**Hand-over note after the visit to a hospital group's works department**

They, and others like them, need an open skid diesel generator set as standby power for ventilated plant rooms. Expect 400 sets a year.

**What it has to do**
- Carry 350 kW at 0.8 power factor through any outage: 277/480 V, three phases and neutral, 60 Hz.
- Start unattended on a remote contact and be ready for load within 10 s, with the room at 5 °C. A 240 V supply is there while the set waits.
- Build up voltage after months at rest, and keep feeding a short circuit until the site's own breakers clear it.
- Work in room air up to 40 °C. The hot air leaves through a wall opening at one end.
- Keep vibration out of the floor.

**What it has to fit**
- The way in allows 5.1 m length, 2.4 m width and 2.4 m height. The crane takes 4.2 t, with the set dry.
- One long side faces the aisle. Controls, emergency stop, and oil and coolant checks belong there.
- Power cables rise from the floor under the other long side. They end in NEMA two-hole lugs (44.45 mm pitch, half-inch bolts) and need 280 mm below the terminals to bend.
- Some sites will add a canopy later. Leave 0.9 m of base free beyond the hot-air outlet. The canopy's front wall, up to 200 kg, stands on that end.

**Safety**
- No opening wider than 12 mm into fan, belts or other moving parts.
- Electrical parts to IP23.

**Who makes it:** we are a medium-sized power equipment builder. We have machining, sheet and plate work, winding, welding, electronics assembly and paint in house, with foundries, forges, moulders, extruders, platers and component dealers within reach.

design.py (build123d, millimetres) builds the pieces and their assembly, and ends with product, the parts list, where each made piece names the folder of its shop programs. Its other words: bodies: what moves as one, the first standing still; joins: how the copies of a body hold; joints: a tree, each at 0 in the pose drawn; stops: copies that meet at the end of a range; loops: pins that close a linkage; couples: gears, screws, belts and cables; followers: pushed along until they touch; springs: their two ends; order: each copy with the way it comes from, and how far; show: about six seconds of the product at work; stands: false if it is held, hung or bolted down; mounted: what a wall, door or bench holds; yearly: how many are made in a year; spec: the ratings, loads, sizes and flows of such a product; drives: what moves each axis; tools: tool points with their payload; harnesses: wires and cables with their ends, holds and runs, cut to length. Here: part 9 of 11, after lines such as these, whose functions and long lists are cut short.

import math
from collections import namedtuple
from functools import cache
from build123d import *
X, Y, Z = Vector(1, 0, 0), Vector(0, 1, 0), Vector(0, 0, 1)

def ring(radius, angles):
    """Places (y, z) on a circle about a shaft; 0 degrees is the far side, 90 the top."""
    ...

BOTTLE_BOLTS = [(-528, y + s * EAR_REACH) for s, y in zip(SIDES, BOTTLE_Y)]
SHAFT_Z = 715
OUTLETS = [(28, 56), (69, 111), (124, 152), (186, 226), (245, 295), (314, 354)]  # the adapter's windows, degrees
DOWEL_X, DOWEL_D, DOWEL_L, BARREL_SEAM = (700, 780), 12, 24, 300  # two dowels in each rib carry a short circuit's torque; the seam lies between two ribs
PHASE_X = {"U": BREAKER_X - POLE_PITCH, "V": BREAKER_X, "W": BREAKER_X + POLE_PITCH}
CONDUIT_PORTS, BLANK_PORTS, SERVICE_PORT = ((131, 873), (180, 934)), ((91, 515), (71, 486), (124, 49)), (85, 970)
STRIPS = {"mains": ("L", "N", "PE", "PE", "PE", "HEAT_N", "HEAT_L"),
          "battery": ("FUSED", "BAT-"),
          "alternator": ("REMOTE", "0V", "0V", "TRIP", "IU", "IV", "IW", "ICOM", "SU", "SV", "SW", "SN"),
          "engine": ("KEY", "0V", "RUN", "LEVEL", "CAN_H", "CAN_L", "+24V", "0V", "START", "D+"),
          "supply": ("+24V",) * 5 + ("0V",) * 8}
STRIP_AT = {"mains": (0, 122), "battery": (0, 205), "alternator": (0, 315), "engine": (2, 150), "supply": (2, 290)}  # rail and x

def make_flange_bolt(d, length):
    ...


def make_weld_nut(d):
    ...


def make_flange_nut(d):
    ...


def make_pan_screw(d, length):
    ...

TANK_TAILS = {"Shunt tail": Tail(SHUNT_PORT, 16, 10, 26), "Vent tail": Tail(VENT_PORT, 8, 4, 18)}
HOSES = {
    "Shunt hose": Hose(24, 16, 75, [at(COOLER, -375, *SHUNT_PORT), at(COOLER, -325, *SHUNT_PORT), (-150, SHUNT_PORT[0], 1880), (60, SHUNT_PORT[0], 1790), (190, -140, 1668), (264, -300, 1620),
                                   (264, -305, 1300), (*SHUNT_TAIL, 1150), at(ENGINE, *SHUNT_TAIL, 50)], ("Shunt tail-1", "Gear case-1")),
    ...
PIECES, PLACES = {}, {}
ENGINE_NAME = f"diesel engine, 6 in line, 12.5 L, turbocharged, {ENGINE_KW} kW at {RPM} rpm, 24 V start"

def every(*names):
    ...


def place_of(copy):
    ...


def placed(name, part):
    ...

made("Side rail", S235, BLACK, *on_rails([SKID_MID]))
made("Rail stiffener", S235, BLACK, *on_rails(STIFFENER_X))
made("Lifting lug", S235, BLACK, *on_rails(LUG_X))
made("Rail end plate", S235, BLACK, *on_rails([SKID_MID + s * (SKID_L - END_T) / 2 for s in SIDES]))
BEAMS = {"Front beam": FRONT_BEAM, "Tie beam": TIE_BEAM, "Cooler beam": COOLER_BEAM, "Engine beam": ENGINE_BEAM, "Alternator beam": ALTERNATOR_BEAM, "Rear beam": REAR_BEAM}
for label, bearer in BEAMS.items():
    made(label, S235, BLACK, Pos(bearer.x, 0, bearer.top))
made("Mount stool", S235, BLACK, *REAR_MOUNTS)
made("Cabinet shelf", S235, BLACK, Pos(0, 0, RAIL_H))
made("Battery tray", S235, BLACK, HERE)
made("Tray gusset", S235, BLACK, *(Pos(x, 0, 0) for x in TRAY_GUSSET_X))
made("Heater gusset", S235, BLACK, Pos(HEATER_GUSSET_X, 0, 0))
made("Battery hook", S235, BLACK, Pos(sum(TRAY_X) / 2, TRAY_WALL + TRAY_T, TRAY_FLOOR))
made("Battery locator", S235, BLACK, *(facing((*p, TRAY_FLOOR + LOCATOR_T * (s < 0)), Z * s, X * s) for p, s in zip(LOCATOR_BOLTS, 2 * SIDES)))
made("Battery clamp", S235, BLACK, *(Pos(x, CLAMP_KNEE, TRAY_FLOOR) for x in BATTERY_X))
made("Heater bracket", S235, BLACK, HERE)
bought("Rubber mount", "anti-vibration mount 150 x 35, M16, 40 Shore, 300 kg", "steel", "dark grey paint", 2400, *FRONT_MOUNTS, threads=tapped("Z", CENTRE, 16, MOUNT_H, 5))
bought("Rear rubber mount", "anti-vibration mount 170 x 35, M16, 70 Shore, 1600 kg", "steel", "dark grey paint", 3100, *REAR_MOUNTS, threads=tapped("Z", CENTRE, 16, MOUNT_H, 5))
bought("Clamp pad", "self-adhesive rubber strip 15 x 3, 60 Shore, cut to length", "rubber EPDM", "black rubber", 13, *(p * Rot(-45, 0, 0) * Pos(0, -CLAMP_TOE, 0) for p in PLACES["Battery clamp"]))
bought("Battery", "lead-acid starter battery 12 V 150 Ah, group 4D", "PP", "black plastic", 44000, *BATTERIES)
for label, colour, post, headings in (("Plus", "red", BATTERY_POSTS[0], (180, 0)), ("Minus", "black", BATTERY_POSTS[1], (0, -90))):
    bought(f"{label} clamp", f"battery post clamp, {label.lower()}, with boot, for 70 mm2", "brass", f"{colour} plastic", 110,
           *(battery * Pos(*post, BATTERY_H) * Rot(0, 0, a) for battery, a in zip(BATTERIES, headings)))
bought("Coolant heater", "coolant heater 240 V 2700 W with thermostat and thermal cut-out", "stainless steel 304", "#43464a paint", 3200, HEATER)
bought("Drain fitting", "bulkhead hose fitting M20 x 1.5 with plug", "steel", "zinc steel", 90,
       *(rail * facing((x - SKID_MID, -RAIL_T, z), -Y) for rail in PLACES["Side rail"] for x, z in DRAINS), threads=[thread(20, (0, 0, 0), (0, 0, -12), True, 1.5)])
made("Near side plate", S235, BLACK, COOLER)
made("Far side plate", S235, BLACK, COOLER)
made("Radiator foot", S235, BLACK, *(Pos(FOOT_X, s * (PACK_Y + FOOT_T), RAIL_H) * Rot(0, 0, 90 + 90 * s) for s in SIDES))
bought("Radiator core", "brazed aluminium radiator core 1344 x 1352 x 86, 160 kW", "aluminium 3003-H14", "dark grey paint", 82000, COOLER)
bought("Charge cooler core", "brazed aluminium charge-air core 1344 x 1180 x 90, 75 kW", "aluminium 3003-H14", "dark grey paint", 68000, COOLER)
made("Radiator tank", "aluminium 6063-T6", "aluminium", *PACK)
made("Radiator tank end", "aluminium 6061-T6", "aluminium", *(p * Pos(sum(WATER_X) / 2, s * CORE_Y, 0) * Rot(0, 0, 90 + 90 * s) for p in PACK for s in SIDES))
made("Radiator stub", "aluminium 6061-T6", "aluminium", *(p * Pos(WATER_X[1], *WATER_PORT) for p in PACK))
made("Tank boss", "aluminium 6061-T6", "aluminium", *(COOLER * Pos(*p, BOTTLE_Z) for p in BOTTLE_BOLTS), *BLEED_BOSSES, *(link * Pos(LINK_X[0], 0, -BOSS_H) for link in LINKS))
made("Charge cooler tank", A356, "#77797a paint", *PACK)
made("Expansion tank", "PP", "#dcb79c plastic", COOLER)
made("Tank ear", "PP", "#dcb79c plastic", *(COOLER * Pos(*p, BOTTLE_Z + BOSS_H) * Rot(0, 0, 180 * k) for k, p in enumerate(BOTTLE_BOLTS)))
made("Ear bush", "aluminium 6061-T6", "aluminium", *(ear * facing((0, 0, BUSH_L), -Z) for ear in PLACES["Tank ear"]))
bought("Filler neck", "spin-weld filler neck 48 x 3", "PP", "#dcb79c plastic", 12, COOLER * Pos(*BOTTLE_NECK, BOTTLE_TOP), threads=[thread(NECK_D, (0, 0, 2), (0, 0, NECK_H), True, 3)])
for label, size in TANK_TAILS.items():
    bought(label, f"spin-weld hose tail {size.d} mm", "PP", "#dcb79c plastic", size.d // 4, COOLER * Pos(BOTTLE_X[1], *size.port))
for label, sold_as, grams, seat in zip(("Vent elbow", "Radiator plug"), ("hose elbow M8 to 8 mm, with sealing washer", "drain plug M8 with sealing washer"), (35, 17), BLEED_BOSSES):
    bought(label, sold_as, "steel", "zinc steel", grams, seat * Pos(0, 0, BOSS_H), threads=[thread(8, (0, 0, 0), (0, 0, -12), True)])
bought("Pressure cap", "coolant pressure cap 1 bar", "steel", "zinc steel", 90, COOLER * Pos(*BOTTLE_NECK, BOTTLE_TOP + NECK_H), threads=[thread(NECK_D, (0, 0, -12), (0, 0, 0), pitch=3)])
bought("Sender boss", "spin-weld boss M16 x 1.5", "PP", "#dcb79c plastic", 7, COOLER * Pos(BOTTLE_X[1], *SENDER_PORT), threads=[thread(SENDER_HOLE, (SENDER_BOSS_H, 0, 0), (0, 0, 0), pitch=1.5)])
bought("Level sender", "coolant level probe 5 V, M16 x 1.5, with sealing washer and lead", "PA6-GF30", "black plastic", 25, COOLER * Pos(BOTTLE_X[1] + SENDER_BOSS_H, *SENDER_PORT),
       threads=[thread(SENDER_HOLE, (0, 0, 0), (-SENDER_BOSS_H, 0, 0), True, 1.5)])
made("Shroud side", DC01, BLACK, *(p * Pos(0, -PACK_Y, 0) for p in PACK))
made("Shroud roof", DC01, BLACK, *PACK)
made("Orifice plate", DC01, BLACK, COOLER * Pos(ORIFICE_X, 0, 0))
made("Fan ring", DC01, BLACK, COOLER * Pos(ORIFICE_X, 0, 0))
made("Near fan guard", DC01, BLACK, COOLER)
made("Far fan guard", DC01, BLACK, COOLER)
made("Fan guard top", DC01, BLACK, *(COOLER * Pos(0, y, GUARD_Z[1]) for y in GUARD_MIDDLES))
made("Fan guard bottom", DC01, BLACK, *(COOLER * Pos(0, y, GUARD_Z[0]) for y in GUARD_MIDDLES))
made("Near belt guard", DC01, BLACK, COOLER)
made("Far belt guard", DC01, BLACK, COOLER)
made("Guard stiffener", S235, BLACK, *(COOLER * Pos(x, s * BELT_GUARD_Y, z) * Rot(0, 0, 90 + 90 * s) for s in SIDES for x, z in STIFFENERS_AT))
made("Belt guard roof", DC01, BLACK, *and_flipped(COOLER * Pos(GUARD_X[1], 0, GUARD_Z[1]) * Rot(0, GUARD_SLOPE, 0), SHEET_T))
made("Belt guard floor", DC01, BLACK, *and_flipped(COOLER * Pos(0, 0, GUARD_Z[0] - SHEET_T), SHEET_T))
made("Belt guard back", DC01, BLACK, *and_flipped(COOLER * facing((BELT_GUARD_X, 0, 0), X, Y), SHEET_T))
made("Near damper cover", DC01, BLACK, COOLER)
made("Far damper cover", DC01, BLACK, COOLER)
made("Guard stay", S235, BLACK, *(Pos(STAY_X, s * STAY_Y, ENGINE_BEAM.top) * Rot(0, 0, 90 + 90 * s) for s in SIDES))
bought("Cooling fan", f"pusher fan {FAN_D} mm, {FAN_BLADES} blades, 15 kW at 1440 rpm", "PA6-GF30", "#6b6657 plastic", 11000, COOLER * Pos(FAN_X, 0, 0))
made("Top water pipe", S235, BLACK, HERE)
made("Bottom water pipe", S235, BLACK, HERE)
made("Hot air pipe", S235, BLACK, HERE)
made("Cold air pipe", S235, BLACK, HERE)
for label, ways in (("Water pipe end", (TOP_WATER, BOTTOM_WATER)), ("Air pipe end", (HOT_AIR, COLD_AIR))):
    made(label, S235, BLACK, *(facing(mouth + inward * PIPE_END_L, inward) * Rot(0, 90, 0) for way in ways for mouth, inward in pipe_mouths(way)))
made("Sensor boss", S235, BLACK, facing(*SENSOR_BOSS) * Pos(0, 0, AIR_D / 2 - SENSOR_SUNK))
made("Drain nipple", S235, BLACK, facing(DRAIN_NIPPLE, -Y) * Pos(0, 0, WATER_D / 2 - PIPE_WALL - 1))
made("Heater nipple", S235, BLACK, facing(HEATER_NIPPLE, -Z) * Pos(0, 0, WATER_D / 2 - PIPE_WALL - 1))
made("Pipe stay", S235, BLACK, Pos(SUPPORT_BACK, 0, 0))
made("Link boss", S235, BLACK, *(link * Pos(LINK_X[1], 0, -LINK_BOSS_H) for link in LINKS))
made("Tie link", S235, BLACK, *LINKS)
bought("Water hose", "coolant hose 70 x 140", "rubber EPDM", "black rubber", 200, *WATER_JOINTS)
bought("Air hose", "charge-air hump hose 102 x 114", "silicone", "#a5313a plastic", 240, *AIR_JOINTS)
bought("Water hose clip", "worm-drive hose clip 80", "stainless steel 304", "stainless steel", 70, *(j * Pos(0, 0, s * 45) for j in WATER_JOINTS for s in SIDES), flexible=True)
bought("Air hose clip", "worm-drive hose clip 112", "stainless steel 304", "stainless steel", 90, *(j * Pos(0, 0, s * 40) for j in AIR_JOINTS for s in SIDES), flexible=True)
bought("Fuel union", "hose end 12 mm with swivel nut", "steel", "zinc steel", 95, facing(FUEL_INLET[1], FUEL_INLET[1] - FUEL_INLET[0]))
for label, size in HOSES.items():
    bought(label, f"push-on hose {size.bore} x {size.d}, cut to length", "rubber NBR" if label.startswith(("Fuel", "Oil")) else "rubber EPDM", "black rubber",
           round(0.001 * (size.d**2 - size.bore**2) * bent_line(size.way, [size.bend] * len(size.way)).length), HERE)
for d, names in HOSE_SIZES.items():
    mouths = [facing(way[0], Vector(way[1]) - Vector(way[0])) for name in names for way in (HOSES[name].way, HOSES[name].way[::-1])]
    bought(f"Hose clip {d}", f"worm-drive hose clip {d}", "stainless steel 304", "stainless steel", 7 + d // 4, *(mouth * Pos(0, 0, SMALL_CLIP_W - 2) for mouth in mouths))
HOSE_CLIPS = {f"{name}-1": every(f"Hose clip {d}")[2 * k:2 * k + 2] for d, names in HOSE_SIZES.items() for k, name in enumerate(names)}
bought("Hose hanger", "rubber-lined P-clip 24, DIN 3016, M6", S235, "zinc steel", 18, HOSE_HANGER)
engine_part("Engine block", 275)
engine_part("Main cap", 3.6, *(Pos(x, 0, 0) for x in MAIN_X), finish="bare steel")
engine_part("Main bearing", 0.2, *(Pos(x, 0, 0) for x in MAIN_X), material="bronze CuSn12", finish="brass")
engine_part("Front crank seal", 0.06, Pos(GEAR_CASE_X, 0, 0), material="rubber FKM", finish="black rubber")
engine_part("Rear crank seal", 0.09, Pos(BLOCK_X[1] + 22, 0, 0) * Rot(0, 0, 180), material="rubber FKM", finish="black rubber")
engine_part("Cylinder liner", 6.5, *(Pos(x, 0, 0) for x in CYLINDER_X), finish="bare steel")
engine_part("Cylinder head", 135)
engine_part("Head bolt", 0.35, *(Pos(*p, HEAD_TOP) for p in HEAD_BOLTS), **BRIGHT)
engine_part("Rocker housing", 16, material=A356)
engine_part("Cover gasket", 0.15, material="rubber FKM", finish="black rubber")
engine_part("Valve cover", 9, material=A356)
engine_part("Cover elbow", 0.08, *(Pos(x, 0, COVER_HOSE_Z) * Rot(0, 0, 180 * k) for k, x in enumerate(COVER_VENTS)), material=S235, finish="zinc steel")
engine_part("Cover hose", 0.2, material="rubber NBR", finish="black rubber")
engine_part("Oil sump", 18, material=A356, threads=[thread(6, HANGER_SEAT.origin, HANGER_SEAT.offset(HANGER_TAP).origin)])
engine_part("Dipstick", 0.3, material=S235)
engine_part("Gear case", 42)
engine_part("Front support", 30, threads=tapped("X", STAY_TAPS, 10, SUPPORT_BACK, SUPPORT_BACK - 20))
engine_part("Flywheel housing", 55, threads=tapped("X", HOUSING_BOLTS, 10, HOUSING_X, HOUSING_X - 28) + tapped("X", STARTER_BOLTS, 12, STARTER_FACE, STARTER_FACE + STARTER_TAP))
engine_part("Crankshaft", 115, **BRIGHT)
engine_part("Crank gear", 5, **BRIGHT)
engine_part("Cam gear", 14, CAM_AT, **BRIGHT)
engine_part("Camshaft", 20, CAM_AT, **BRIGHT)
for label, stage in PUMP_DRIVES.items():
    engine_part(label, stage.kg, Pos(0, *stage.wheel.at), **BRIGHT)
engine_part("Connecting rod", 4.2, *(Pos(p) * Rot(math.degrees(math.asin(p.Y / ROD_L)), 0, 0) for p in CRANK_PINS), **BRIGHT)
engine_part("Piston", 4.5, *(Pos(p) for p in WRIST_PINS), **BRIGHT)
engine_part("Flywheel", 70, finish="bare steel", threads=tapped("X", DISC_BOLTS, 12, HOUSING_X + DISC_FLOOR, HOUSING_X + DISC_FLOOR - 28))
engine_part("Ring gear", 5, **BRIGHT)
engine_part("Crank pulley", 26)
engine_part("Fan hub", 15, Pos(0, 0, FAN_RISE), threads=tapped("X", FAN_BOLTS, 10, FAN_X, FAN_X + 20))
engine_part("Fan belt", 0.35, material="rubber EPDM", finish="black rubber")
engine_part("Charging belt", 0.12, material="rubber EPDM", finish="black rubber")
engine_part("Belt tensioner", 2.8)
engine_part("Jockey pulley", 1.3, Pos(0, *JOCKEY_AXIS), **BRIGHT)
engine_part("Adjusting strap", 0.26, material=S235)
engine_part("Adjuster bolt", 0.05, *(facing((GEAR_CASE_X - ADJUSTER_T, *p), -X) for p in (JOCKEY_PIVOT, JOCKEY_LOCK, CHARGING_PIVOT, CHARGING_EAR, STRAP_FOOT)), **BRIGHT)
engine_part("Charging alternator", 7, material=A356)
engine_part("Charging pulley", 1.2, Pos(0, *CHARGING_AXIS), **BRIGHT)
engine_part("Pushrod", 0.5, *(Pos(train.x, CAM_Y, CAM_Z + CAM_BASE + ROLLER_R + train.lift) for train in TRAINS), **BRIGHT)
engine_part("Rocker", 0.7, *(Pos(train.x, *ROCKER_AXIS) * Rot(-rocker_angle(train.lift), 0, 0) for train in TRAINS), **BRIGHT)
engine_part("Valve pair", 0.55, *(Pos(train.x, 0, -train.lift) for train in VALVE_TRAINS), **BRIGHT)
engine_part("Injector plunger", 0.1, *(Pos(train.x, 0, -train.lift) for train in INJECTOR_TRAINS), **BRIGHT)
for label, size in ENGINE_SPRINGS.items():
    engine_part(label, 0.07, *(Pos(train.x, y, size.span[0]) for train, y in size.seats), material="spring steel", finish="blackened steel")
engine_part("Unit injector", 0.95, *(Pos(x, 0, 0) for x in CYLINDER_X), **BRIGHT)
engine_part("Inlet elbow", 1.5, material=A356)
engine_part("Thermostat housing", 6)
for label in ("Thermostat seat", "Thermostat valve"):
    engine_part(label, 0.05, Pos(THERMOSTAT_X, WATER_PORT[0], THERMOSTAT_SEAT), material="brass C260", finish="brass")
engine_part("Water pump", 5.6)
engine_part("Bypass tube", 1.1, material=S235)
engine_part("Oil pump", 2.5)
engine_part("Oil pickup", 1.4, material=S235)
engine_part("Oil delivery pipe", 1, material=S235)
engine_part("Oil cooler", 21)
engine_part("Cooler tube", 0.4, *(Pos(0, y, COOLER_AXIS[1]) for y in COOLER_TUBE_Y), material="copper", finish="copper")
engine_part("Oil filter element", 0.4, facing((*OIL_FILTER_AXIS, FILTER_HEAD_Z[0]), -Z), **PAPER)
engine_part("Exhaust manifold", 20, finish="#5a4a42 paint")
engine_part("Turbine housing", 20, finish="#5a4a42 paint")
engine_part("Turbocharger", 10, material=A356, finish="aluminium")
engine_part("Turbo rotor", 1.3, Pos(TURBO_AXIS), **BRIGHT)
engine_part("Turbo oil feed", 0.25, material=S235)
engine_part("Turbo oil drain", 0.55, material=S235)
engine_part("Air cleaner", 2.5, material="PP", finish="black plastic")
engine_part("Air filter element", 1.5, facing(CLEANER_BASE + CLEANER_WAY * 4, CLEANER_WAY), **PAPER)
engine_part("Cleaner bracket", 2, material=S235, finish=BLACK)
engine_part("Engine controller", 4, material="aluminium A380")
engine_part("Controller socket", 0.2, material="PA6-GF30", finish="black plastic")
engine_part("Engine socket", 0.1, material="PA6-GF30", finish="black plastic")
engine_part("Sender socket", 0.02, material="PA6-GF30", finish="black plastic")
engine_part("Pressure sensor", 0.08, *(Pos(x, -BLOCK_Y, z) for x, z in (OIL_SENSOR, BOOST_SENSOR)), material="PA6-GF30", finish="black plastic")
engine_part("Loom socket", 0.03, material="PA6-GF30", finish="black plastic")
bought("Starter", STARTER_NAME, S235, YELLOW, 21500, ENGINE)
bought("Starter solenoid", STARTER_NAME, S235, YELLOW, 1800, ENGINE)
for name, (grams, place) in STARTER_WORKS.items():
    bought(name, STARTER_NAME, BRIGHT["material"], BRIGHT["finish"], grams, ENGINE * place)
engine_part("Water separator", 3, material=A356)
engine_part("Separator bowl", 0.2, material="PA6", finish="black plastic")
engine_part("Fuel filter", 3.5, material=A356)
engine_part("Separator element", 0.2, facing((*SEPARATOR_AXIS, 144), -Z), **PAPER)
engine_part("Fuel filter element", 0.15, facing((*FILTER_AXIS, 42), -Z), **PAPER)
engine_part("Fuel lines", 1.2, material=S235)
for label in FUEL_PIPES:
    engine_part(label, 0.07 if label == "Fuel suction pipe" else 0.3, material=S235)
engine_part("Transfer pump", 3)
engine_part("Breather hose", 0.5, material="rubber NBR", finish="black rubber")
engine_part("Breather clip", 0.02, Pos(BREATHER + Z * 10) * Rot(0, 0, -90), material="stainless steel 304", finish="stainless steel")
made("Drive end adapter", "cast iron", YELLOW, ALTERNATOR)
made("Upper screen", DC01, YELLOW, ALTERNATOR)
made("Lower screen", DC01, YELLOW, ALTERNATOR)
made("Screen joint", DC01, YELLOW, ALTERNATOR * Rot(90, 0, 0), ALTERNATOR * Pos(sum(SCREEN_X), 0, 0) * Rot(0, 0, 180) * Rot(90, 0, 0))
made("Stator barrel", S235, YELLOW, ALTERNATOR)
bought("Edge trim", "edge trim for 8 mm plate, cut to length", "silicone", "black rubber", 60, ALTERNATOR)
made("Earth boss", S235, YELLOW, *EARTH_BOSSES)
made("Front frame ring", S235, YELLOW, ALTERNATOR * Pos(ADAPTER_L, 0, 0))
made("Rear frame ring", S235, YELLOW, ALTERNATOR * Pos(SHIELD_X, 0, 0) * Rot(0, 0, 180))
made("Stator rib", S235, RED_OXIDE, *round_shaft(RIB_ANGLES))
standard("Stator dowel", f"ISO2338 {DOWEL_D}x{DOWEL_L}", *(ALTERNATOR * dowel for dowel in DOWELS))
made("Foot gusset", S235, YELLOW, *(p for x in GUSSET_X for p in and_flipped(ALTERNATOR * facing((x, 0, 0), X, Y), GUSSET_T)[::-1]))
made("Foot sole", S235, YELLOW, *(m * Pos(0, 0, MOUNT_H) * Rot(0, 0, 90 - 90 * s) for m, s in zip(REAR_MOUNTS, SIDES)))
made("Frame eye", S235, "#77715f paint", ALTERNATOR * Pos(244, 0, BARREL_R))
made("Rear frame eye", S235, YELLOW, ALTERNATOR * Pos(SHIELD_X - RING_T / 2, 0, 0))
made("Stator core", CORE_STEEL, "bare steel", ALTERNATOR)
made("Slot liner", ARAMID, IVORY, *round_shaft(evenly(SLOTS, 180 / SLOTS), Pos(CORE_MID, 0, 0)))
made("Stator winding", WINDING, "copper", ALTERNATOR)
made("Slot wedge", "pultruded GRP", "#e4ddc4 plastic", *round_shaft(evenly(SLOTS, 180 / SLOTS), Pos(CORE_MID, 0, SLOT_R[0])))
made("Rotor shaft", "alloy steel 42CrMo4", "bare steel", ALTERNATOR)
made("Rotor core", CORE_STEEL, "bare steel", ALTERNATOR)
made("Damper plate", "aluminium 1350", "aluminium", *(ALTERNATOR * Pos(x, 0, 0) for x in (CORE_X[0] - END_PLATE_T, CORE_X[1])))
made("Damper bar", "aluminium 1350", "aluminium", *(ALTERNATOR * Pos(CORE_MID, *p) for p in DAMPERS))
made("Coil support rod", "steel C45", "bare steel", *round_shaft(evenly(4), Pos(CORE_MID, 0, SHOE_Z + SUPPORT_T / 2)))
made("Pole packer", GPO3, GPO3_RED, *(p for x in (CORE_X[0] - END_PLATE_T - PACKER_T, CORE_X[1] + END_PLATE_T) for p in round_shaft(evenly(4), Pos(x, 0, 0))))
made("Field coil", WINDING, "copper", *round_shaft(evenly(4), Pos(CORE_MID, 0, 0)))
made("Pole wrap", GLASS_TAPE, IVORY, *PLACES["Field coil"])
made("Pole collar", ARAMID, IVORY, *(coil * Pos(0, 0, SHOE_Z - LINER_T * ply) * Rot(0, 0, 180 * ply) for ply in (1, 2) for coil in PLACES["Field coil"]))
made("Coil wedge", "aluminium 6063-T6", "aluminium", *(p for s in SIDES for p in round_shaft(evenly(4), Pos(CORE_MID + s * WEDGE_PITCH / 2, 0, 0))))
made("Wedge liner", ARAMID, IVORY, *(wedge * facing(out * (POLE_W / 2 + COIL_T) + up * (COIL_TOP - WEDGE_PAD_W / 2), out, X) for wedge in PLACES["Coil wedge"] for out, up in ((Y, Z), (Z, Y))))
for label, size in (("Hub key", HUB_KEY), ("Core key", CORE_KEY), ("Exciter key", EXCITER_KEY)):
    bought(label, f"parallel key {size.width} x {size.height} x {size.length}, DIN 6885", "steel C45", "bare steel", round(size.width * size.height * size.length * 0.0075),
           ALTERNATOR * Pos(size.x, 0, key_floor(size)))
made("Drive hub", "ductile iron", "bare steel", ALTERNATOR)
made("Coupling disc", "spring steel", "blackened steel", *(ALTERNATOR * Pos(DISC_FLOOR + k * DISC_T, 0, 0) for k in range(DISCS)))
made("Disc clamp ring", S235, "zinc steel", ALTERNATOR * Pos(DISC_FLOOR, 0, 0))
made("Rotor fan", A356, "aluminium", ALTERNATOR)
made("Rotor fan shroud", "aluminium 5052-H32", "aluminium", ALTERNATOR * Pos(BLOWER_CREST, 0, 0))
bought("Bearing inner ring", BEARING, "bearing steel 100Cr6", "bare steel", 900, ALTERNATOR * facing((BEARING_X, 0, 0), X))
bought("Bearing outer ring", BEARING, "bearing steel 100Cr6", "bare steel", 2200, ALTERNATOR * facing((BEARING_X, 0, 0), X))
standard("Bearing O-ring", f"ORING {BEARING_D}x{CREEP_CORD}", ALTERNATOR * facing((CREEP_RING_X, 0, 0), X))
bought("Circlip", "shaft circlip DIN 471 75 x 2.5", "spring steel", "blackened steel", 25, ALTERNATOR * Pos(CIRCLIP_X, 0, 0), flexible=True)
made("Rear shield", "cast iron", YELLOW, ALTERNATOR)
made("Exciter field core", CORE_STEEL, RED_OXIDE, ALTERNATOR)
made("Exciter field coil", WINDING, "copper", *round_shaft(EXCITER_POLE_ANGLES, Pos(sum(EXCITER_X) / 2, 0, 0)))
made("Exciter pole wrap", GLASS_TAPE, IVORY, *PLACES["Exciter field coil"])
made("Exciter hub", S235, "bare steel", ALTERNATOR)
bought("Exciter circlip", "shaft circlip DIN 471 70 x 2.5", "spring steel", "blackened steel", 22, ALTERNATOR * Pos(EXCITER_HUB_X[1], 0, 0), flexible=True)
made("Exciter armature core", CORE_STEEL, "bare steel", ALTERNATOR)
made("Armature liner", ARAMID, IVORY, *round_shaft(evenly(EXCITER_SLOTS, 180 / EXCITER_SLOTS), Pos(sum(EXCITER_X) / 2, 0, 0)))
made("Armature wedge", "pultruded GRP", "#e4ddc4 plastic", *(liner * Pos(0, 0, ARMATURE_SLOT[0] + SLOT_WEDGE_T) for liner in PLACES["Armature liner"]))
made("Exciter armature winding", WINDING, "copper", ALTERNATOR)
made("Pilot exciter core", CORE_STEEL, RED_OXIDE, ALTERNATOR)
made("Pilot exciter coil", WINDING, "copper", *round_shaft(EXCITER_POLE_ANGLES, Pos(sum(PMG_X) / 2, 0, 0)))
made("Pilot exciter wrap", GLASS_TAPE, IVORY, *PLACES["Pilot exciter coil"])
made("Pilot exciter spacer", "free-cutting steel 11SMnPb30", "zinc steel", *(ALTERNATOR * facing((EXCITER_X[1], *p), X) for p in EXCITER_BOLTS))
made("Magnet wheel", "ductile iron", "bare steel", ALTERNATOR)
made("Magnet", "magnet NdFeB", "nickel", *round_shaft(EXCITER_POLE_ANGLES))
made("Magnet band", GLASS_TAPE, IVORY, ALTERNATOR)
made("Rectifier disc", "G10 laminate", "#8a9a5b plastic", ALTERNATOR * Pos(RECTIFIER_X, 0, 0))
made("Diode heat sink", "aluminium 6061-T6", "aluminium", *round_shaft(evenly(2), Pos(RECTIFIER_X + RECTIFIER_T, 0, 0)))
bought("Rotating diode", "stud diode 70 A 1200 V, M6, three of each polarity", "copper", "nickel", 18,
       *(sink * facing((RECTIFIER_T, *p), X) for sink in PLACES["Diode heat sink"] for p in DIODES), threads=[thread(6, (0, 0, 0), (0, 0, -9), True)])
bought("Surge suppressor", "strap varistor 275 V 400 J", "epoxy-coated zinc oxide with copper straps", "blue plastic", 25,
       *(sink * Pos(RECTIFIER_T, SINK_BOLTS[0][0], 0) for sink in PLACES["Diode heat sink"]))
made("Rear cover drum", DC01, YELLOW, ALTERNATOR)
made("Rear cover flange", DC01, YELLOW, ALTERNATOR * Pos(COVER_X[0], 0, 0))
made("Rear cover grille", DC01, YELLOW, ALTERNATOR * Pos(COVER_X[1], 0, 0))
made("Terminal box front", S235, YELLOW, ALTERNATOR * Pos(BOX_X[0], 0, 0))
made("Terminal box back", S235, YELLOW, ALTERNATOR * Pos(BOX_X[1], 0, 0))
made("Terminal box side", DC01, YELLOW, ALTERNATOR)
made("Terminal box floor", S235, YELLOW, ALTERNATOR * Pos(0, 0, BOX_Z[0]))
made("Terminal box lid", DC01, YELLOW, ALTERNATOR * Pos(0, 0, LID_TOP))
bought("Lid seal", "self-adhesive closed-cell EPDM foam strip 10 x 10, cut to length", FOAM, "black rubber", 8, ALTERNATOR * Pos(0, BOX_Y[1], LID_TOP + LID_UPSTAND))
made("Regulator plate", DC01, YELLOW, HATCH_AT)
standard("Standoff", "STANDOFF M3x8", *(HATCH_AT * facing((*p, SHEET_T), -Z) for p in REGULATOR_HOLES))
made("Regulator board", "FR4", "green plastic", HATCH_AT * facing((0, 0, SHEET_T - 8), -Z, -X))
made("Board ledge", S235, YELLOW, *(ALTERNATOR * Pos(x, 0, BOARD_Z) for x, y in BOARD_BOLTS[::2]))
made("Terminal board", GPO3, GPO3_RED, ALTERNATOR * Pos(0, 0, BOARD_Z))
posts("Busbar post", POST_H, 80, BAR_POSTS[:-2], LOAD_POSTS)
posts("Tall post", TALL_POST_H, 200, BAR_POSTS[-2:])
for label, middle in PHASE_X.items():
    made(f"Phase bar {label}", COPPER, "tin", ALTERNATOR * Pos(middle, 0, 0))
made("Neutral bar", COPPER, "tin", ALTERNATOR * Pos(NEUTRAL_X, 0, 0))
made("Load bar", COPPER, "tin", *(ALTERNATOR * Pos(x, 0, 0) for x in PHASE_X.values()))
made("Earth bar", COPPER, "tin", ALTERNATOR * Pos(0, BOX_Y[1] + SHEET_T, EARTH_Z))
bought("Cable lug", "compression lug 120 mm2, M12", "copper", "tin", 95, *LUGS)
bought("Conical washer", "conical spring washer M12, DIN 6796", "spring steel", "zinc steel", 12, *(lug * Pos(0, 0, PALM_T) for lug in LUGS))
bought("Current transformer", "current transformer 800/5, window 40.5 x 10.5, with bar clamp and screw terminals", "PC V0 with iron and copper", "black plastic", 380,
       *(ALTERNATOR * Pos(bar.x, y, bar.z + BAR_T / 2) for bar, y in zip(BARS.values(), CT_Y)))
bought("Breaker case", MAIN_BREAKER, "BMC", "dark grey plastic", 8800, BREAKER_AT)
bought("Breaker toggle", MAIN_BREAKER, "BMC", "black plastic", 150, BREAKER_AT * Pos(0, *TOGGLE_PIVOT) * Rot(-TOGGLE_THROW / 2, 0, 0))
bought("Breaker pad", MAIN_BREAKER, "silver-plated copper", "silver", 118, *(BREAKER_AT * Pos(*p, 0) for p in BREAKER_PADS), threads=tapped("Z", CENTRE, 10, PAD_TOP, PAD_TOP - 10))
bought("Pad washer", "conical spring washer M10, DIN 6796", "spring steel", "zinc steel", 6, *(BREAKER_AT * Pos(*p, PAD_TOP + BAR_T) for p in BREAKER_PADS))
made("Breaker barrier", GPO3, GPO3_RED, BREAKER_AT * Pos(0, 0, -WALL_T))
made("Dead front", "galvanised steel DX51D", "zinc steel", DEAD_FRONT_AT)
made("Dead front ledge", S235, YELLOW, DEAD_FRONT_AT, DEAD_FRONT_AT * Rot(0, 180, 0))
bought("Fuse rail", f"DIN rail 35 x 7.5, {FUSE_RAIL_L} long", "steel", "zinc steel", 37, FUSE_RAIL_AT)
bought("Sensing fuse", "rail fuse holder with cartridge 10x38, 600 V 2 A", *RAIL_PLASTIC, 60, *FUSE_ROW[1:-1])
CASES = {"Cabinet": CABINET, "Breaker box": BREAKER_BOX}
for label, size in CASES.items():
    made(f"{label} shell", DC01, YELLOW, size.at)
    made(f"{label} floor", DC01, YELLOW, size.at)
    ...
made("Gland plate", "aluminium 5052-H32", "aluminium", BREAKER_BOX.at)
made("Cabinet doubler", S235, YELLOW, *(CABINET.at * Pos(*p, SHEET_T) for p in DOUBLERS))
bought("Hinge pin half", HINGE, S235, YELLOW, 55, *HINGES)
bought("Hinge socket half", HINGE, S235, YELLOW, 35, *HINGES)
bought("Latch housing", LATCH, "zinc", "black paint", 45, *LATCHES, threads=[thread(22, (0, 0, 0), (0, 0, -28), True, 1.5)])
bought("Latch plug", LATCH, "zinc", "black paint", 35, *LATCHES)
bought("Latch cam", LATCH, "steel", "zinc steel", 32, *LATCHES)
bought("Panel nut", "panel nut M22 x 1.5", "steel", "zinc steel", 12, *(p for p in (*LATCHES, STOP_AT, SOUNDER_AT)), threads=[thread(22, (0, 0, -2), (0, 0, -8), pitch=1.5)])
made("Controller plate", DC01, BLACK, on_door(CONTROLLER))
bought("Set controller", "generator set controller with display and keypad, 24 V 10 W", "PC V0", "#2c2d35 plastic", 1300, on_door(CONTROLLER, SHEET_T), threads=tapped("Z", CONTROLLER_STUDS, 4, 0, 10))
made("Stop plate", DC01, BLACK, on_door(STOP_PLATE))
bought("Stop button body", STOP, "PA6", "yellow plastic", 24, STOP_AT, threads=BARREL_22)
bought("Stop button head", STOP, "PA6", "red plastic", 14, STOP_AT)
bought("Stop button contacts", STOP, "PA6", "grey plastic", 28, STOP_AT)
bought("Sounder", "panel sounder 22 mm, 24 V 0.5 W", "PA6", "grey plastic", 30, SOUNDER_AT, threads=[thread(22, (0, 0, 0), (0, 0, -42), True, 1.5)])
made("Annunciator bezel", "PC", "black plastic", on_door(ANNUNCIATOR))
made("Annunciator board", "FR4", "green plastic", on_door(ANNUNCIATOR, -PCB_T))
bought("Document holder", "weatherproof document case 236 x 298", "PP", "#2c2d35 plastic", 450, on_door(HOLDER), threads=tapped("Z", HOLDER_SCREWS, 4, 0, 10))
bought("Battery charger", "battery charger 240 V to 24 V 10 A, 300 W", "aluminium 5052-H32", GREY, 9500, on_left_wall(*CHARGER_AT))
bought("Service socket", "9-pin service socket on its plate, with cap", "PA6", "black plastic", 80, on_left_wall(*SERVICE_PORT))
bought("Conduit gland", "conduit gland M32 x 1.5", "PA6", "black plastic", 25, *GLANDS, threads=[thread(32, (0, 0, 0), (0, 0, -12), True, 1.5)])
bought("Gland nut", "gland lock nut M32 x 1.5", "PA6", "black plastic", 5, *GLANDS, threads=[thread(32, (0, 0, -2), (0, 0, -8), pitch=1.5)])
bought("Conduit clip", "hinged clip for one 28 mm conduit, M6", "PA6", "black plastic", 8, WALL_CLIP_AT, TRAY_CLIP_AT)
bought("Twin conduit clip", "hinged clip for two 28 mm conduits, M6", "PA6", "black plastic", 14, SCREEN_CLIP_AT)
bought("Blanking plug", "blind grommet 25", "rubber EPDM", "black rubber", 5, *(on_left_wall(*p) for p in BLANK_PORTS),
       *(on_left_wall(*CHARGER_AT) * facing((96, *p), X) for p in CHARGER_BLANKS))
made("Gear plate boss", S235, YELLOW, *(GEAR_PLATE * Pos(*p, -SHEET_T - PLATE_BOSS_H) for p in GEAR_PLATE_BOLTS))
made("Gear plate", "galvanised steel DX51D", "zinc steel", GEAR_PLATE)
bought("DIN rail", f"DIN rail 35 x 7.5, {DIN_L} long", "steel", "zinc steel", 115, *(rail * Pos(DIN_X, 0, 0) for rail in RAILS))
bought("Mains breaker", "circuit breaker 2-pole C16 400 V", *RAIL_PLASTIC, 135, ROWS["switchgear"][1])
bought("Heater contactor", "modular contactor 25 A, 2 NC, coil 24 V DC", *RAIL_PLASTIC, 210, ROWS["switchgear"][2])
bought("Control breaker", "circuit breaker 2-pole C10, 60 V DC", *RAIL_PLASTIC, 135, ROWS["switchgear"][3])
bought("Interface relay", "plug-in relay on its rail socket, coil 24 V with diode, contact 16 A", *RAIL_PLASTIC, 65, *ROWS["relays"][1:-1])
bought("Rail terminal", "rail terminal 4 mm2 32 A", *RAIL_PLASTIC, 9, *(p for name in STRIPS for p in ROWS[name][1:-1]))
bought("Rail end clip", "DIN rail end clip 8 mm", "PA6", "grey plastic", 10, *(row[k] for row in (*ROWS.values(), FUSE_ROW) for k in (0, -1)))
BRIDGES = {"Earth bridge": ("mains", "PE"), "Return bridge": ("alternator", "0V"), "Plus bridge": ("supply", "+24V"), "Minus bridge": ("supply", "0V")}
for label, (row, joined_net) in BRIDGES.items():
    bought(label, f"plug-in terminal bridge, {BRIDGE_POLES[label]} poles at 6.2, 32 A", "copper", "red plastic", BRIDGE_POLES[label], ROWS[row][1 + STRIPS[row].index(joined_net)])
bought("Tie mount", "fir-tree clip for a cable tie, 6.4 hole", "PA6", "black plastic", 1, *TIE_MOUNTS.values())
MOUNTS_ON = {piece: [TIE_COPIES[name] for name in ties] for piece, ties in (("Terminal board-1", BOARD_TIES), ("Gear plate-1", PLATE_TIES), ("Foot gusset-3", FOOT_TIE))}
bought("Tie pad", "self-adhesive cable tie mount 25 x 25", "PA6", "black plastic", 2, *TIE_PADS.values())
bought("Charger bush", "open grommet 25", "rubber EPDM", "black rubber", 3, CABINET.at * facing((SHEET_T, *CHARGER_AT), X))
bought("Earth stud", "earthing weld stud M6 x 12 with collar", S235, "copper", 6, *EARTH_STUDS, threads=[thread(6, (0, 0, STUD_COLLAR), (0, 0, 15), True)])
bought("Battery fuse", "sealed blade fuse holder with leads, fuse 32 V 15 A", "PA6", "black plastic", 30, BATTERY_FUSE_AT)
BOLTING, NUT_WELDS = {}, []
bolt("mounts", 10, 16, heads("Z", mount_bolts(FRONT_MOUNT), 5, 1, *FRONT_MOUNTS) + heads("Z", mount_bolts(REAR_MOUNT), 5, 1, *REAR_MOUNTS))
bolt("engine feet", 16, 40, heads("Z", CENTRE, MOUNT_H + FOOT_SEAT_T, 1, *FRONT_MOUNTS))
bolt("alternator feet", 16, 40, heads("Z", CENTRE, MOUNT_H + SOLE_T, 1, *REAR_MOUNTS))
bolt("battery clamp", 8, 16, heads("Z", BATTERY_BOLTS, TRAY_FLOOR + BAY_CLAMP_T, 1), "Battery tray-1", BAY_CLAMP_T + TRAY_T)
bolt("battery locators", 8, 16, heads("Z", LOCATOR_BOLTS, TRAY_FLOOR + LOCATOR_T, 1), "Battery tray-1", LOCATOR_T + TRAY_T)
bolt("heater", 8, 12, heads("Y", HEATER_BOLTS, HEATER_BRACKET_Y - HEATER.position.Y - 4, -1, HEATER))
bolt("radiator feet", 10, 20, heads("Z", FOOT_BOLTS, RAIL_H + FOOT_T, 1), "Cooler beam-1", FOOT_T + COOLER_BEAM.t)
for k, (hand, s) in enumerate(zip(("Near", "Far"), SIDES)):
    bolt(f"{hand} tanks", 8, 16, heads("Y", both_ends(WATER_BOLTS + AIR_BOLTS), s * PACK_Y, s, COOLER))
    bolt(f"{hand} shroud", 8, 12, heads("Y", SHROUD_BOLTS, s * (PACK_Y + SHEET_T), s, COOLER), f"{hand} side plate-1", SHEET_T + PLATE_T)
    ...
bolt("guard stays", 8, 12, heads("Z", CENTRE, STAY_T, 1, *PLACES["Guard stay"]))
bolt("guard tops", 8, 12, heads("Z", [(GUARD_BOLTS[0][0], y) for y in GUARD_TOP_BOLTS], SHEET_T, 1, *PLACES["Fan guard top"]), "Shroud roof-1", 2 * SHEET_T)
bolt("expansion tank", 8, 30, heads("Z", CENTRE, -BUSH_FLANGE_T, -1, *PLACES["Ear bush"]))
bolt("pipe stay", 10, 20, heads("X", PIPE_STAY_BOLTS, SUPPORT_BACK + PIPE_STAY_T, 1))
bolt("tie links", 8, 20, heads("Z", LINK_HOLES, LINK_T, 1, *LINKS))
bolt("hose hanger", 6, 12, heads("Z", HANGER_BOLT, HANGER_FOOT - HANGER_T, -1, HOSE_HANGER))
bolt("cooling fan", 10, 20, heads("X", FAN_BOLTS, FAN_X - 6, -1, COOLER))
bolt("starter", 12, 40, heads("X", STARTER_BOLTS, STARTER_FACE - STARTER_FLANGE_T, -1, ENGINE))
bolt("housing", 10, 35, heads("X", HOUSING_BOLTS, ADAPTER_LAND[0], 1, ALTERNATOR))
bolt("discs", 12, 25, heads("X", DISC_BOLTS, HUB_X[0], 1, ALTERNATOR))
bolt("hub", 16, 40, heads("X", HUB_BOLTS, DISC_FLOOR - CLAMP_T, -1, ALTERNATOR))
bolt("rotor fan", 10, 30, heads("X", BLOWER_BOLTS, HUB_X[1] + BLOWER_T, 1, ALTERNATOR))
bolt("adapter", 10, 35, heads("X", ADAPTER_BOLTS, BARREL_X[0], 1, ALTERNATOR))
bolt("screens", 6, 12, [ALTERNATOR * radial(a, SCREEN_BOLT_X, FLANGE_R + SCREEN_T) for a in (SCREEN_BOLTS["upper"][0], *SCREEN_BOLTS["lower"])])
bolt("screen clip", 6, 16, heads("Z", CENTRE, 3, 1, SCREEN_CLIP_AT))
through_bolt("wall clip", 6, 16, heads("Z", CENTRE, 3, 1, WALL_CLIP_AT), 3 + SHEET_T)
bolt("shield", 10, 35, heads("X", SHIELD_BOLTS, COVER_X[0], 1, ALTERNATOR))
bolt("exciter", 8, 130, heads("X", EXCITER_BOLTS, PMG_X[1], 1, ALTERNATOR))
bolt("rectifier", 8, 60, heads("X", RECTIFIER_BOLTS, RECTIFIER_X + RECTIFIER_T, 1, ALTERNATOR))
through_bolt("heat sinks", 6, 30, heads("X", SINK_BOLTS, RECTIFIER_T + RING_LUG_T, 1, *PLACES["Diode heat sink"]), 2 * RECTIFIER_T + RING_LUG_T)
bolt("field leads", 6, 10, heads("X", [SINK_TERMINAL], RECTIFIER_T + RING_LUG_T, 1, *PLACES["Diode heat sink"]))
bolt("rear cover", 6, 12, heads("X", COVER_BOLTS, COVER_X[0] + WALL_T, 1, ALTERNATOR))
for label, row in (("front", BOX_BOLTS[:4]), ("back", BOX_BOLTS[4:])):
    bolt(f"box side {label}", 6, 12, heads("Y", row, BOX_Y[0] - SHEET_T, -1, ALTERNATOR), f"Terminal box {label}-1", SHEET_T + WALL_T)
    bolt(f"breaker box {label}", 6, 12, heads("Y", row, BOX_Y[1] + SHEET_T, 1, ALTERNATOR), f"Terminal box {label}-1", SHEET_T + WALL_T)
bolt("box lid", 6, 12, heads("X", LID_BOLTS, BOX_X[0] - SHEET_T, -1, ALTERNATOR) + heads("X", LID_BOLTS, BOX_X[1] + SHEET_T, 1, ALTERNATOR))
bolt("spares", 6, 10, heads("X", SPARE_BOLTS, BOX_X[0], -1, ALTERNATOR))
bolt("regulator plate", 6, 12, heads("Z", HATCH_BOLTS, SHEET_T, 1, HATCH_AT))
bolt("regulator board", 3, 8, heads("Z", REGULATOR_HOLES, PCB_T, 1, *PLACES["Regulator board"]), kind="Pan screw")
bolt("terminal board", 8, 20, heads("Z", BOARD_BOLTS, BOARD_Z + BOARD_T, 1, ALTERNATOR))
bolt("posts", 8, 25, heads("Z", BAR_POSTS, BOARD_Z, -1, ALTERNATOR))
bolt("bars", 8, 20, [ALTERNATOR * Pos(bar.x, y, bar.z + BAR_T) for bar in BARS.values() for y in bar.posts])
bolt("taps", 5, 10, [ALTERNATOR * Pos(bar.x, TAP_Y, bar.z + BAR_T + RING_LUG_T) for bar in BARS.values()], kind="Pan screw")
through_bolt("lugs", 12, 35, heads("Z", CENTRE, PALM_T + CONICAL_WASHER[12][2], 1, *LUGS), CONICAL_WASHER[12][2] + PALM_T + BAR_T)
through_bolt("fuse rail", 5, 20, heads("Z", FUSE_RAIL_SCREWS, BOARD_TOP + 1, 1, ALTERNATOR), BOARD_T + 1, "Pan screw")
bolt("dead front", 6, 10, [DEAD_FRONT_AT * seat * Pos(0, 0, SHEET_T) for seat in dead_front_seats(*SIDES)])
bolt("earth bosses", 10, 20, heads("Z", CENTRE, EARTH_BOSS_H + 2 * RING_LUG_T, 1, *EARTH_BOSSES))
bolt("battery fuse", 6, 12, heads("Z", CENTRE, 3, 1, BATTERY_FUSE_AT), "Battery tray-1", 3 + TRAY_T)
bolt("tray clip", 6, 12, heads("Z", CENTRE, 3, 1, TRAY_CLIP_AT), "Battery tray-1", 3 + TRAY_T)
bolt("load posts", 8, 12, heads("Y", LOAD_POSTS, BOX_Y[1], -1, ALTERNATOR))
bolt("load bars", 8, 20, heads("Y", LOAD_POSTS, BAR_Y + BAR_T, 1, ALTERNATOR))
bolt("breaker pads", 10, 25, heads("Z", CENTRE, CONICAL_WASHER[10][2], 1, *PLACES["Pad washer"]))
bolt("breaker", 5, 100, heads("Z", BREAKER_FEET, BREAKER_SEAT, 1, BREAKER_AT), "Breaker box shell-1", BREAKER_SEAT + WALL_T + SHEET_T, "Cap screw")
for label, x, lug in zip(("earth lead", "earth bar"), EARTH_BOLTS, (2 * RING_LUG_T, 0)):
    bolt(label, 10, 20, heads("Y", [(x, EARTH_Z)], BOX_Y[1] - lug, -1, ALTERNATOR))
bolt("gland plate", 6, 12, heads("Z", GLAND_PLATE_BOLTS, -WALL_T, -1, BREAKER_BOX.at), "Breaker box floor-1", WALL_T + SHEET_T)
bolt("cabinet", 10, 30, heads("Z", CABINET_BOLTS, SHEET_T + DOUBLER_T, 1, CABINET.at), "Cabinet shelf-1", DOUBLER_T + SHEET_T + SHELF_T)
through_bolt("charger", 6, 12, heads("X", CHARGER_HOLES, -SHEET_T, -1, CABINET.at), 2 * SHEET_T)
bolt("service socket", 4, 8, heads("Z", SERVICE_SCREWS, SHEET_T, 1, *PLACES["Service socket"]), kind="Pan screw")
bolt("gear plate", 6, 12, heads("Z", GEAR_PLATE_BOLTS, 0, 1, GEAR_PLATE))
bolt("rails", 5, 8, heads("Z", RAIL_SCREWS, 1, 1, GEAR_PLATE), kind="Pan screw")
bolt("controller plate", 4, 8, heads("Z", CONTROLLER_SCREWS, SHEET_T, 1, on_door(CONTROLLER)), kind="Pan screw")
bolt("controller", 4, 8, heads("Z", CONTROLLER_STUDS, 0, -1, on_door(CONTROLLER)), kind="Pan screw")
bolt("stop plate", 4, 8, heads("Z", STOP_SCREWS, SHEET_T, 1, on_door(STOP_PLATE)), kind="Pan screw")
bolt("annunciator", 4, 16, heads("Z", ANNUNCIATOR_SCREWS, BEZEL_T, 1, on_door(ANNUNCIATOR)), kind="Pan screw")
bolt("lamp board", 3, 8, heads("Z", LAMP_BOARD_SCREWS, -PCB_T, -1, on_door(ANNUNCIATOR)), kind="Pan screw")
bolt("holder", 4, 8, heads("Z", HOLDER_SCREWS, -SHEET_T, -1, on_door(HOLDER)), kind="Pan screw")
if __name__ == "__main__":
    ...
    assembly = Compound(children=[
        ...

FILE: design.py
        *placed("Flange bolt M10x30", make_flange_bolt(10, 30)),  # Flange bolt M10x30
        *placed("Flange bolt M10x35", make_flange_bolt(10, 35)),  # Flange bolt M10x35
        *placed("Flange bolt M12x25", make_flange_bolt(12, 25)),  # Flange bolt M12x25
        *placed("Flange bolt M12x35", make_flange_bolt(12, 35)),  # Flange bolt M12x35
        *placed("Flange bolt M12x40", make_flange_bolt(12, 40)),  # Flange bolt M12x40
        *placed("Flange bolt M16x40", make_flange_bolt(16, 40)),  # Flange bolt M16x40
        *placed("Flange nut M5", make_flange_nut(5)),  # Flange nut M5
        *placed("Flange nut M6", make_flange_nut(6)),  # Flange nut M6
        *placed("Flange nut M12", make_flange_nut(12)),  # Flange nut M12
        *placed("Pan screw M3x8", make_pan_screw(3, 8)),  # Pan screw M3x8
        *placed("Pan screw M4x8", make_pan_screw(4, 8)),  # Pan screw M4x8
        *placed("Pan screw M4x16", make_pan_screw(4, 16)),  # Pan screw M4x16
        *placed("Pan screw M5x8", make_pan_screw(5, 8)),  # Pan screw M5x8
        *placed("Pan screw M5x10", make_pan_screw(5, 10)),  # Pan screw M5x10
        *placed("Pan screw M5x20", make_pan_screw(5, 20)),  # Pan screw M5x20
        *placed("Weld nut M5", make_weld_nut(5)),  # Weld nut M5
        *placed("Weld nut M6", make_weld_nut(6)),  # Weld nut M6
        *placed("Weld nut M8", make_weld_nut(8)),  # Weld nut M8
        *placed("Weld nut M10", make_weld_nut(10)),  # Weld nut M10
    ])

# ---------------------------------------------------------------- joins, order of assembly, motion
def screws(*labels):
    return [name for label in labels for name in BOLTING[label].screws]


def joined(kind, base, *others):
    return [[other, base, kind] for other in others]


def put(copies, way=None, travel=0):
    step = {"put": [copies] if isinstance(copies, str) else list(copies)}
    return step if way is None else {**step, "from": [round(v, 6) for v in way], "travel": travel}


def laid(copies, how):
    return {**put(copies), "in_place": how}


def along_axes(copies, travel, sense=1):
    """One step for each direction from which these copies go in along their own z."""
    ways = {}
    for name in copies:
        ways.setdefault(tuple(round(sense * v, 6) + 0 for v in Plane(place_of(name)).z_dir), []).append(name)
    return [put(names, way, travel) for way, names in ways.items()]


def screw_in(*labels):
    return [step for label in labels for step in along_axes(BOLTING[label].screws, BOLTING[label].length + 2)]


def led(copies, *moves):
    """A step along several straight moves, listed from the place outward."""
    return {**put(copies), "path": [[round(v, 3) for v in move] for move in moves]}


def about_shaft(label):
    """Each screw of a ring with its offset from the shaft."""
    return [(name, Vector(0, place.position.Y, place.position.Z - SHAFT_Z)) for name, place in BOLTING[label].screws.items()]


def through_outlets(label, back):
    """These screws reach their holes through the nearest window of the adapter."""
    windows = [Vector(0, *p) for p in ring(1, [sum(span) / 2 for span in OUTLETS])]
    return [led(name, X * back, way * 300 - offset, way * 200) for name, offset in about_shaft(label) for way in [max(windows, key=offset.dot)]]


def nuts_on(*carriers):
    return along_axes([nut for nut, carrier, _ in NUT_WELDS if carrier in carriers], 12)


def bolt_through(*labels):
    return screw_in(*labels) + [step for label in labels for step in along_axes(BOLTING[label].nuts, 40)]


def group(name, *steps):
    return {"group": name, "steps": list(steps)}


def half_of(name, k):
    copies = every(name)
    return copies[k * len(copies) // 2:(k + 1) * len(copies) // 2]


def pipe_group(name, pipe, *more):
    return group(name, put(pipe), *(put(end, Plane(place_of(end)).x_dir, 30) for end in PIPE_ENDS[pipe]), *more)


def terminals(strip):
    first = sum(len(STRIPS[name]) for name in list(STRIPS)[:list(STRIPS).index(strip)])
    return every("Rail terminal")[first:first + len(STRIPS[strip])]


ROW_DEVICES = [*map(terminals, STRIPS), every("Mains breaker", "Heater contactor", "Control breaker"), every("Interface relay"), every("Sensing fuse")]
ROW_RAILS = [*(f"DIN rail-{rail + 1}" for rail, _ in STRIP_AT.values()), "DIN rail-2", "DIN rail-2", "Fuse rail-1"]

ENGINE_COPIES = every(*(name for name, piece in PIECES.items() if piece.get("bought") == ENGINE_NAME))
GUARD_PLATES = ("Fan guard top", "Fan guard bottom", "Belt guard roof", "Belt guard floor", "Belt guard back")
PIPE_ENDS = {"Top water pipe-1": half_of("Water pipe end", 0), "Bottom water pipe-1": half_of("Water pipe end", 1),
             "Hot air pipe-1": half_of("Air pipe end", 0), "Cold air pipe-1": half_of("Air pipe end", 1)}
COUPLED = {"Water hose-1": ("Radiator stub-1", "Top water pipe-1"), "Water hose-2": ("Thermostat housing-1", "Top water pipe-1"),
           "Water hose-3": ("Radiator stub-2", "Bottom water pipe-1"), "Water hose-4": ("Water pump-1", "Bottom water pipe-1"),
           "Air hose-1": ("Charge cooler tank-1", "Hot air pipe-1"), "Air hose-2": ("Turbocharger-1", "Hot air pipe-1"),
           "Air hose-3": ("Charge cooler tank-2", "Cold air pipe-1"), "Air hose-4": ("Inlet elbow-1", "Cold air pipe-1")}

JOINS = [
    *NUT_WELDS,
    *(j for k in (0, 1) for j in joined("weld", f"Side rail-{k + 1}", *half_of("Rail stiffener", k), *half_of("Lifting lug", k), *half_of("Rail end plate", k), *every(*BEAMS))),
    *joined("weld", "Side rail-1", "Cabinet shelf-1", "Battery tray-1", *every("Tray gusset", "Heater gusset")),
    *joined("weld", "Alternator beam-1", *every("Mount stool")),
    *joined("weld", "Battery tray-1", *every("Heater bracket", "Battery hook", "Tray gusset", "Heater gusset")),
    *joined("weld", "Heater gusset-1", "Heater bracket-1"),
    *([pad, clamp, "glue"] for pad, clamp in zip(every("Clamp pad"), every("Battery clamp"))),
    *([f"{pole} clamp-{n}", f"Battery-{n}", "clamp"] for pole in ("Plus", "Minus") for n in (1, 2)),
    *([f"Radiator foot-{n}", f"{hand} side plate-1", "weld"] for n, hand in ((1, "Near"), (2, "Far"))),
    *joined("weld", "Radiator core-1", *every("Radiator tank")),
    *(j for k in (0, 1) for j in joined("weld", f"Radiator tank-{k + 1}", *half_of("Radiator tank end", k), f"Radiator stub-{k + 1}")),
    *([boss, tank, "weld"] for boss, tank in zip(every("Tank boss"), ["Radiator tank-1"] * len(BOTTLE_BOLTS) + every("Radiator tank", "Charge cooler tank"))),
    *joined("weld", "Expansion tank-1", *every("Tank ear", "Filler neck", "Sender boss", *TANK_TAILS)),
    *joined("weld", "Charge cooler core-1", *every("Charge cooler tank")),
    *joined("weld", "Orifice plate-1", *every("Shroud roof", "Fan ring")),
    *(j for k, hand in ((1, "Near"), (2, "Far")) for j in joined("weld", f"{hand} fan guard-1", f"{hand} belt guard-1", *(f"{p}-{k}" for p in GUARD_PLATES[:2]))),
    *(j for k, hand in ((1, "Near"), (2, "Far")) for j in joined("weld", f"{hand} belt guard-1", f"{hand} damper cover-1", *(f"{p}-{k}" for p in GUARD_PLATES[2:]))),
    *(j for k, hand in ((1, "Near"), (2, "Far")) for j in joined("weld", f"{hand} damper cover-1", f"Belt guard back-{k}", f"Belt guard floor-{k}")),
    *([end, pipe, "weld"] for pipe, ends in PIPE_ENDS.items() for end in ends),
    *joined("weld", "Bottom water pipe-1", *every("Drain nipple", "Heater nipple", "Pipe stay")),
    *joined("weld", "Hot air pipe-1", "Link boss-1"),
    *joined("weld", "Cold air pipe-1", "Sensor boss-1", "Link boss-2"),
    *([hose, end, "press"] for hose, ends in COUPLED.items() for end in ends),
    *([hose, end, "press"] for hose, end in zip(COUPLED, every("Water pipe end", "Air pipe end"))),
    *([clip, f"{kind} hose-{k // 2 + 1}", "clamp"] for kind in ("Water", "Air") for k, clip in enumerate(every(f"{kind} hose clip"))),
    *([f"{name}-1", end, "press"] for name, hose in HOSES.items() for end in hose.ends),
    *([clip, hose, "clamp"] for hose, clips in HOSE_CLIPS.items() for clip in clips),
    ["Hose hanger-1", "Heater outlet hose-1", "clamp"],
    *joined("weld", "Stator barrel-1", *every("Front frame ring", "Rear frame ring", "Stator dowel", "Foot gusset", "Frame eye", "Terminal box front", "Terminal box back")),
    *joined("weld", "Stator core-1", *every("Stator rib")),
    *([dowel, f"Stator rib-{k // len(DOWEL_X) + 1}", "press"] for k, dowel in enumerate(every("Stator dowel"))),
    *joined("weld", "Rear frame ring-1", "Rear frame eye-1"),
    *([gusset, f"Foot sole-{k % 2 + 1}", "weld"] for k, gusset in enumerate(every("Foot gusset"))),
    *joined("weld", "Terminal box front-1", "Terminal box floor-1", "Board ledge-1"),
    *joined("weld", "Terminal box back-1", "Terminal box floor-1", "Board ledge-2"),
    *joined("weld", "Upper screen-1", *every("Screen joint")),
    *joined("weld", "Rotor fan-1", "Rotor fan shroud-1"),
    *joined("weld", "Rear cover drum-1", "Rear cover flange-1", "Rear cover grille-1"),
    *joined("glue", "Stator core-1", *every("Slot liner", "Slot wedge")),  # the windings are varnished into their cores
    *joined("glue", "Stator winding-1", "Slot liner-1"),
    *joined("glue", "Stator barrel-1", "Edge trim-1"),
    *([boss, base, "weld"] for boss, base in zip(every("Earth boss"), ("Stator barrel-1", "Stator barrel-1", "Mount stool-2"))),
    *(j for plate in every("Damper plate") for j in joined("weld", plate, *every("Damper bar"))),
    *([packer, f"Pole wrap-{k % 4 + 1}", "glue"] for k, packer in enumerate(every("Pole packer"))),
    *([liner, f"Coil wedge-{k // 2 + 1}", "glue"] for k, liner in enumerate(every("Wedge liner"))),
    *joined("glue", "Rotor core-1", *every("Pole wrap", "Coil support rod", "Damper plate"), *half_of("Pole collar", 0)),
    *([inner, outer, "glue"] for outer, inner in zip(half_of("Pole collar", 0), half_of("Pole collar", 1))),
    *([wedge, collar, "glue"] for wedge, collar in zip(every("Coil wedge"), 2 * half_of("Pole collar", 1))),
    *([coil, wrap, "glue"] for coil, wrap in zip(every("Field coil", "Exciter field coil", "Pilot exciter coil"), every("Pole wrap", "Exciter pole wrap", "Pilot exciter wrap"))),
    *joined("glue", "Pilot exciter core-1", *every("Pilot exciter wrap")),
    *(j for base in ("Magnet wheel-1", "Magnet band-1") for j in joined("glue", base, *every("Magnet"))),
    *joined("glue", "Exciter field core-1", *every("Exciter pole wrap")),
    *joined("glue", "Exciter armature core-1", *every("Armature liner", "Armature wedge")),
    *joined("glue", "Exciter armature winding-1", "Armature liner-1"),
    *joined("press", "Rotor shaft-1", *every("Rotor core", "Drive hub", "Bearing inner ring", "Exciter hub", "Hub key", "Core key", "Exciter key")),
    *(["Exciter hub-1", "Exciter armature core-1", how] for how in ("press", "weld")),  # up to the shoulder, and TIG welded at the rear face before it is wound
    *joined("press", "Bearing O-ring-1", "Rear shield-1", "Bearing outer ring-1"),
    *joined("press", "Regulator plate-1", *every("Standoff")),
    *([f"Current transformer-{k + 1}", f"Phase bar {phase}-1", "clamp"] for k, phase in enumerate(PHASE_X)),
    *(j for k, case in enumerate(CASES) for j in joined("weld", f"{case} shell-1", f"{case} floor-1", f"{case} roof-1", *half_of("Hinge pin half", k))),
    *(j for k, case in enumerate(CASES) for j in joined("weld", f"{case} door-1", *half_of("Hinge socket half", k))),
    *(j for case in CASES for n, plate in ((1, "roof"), (2, "floor")) for j in joined("weld", f"{case} gutter-{n}", f"{case} shell-1", f"{case} {plate}-1")),
    *([f"{case} seal-1", f"{case} door-1", "glue"] for case in CASES),
    ["Lid seal-1", "Breaker box shell-1", "glue"],
    *joined("weld", "Cabinet shell-1", *every("Gear plate boss")),
    *(j for base in ("Cabinet shell-1", "Cabinet floor-1") for j in joined("weld", base, *every("Cabinet doubler"))),
    *joined("weld", "Breaker box shell-1", *every("Dead front ledge")),
    *joined("press", "Cabinet shell-1", *every("Blanking plug")[:len(BLANK_PORTS)], "Charger bush-1"),
    *joined("press", "Battery charger-1", *every("Blanking plug")[len(BLANK_PORTS):]),
    *([clip, ROW_RAILS[k // 2], "clamp"] for k, clip in enumerate(every("Rail end clip"))),
    *([f"{name}-1", terminals(strip)[STRIPS[strip].index(net)], "press"] for name, (strip, net) in BRIDGES.items()),
    *([mount, piece, "press"] for piece, mounts in MOUNTS_ON.items() for mount in mounts),
    *joined("glue", "Cabinet door-1", *every("Tie pad")),
    *([stud, f"{base}-1", "weld"] for stud, base in zip(every("Earth stud"), ("Cabinet shell", "Cabinet door", "Breaker box shell", "Breaker box door", "Cabinet shell", "Terminal box back"))),
]


def rail_steps(k):
    ends = half_of("Rail end plate", k)
    return [put(f"Side rail-{k + 1}"), put(half_of("Rail stiffener", k) + half_of("Lifting lug", k), X, 3700), put(ends[0], -X, 30), put(ends[1], X, 30)]
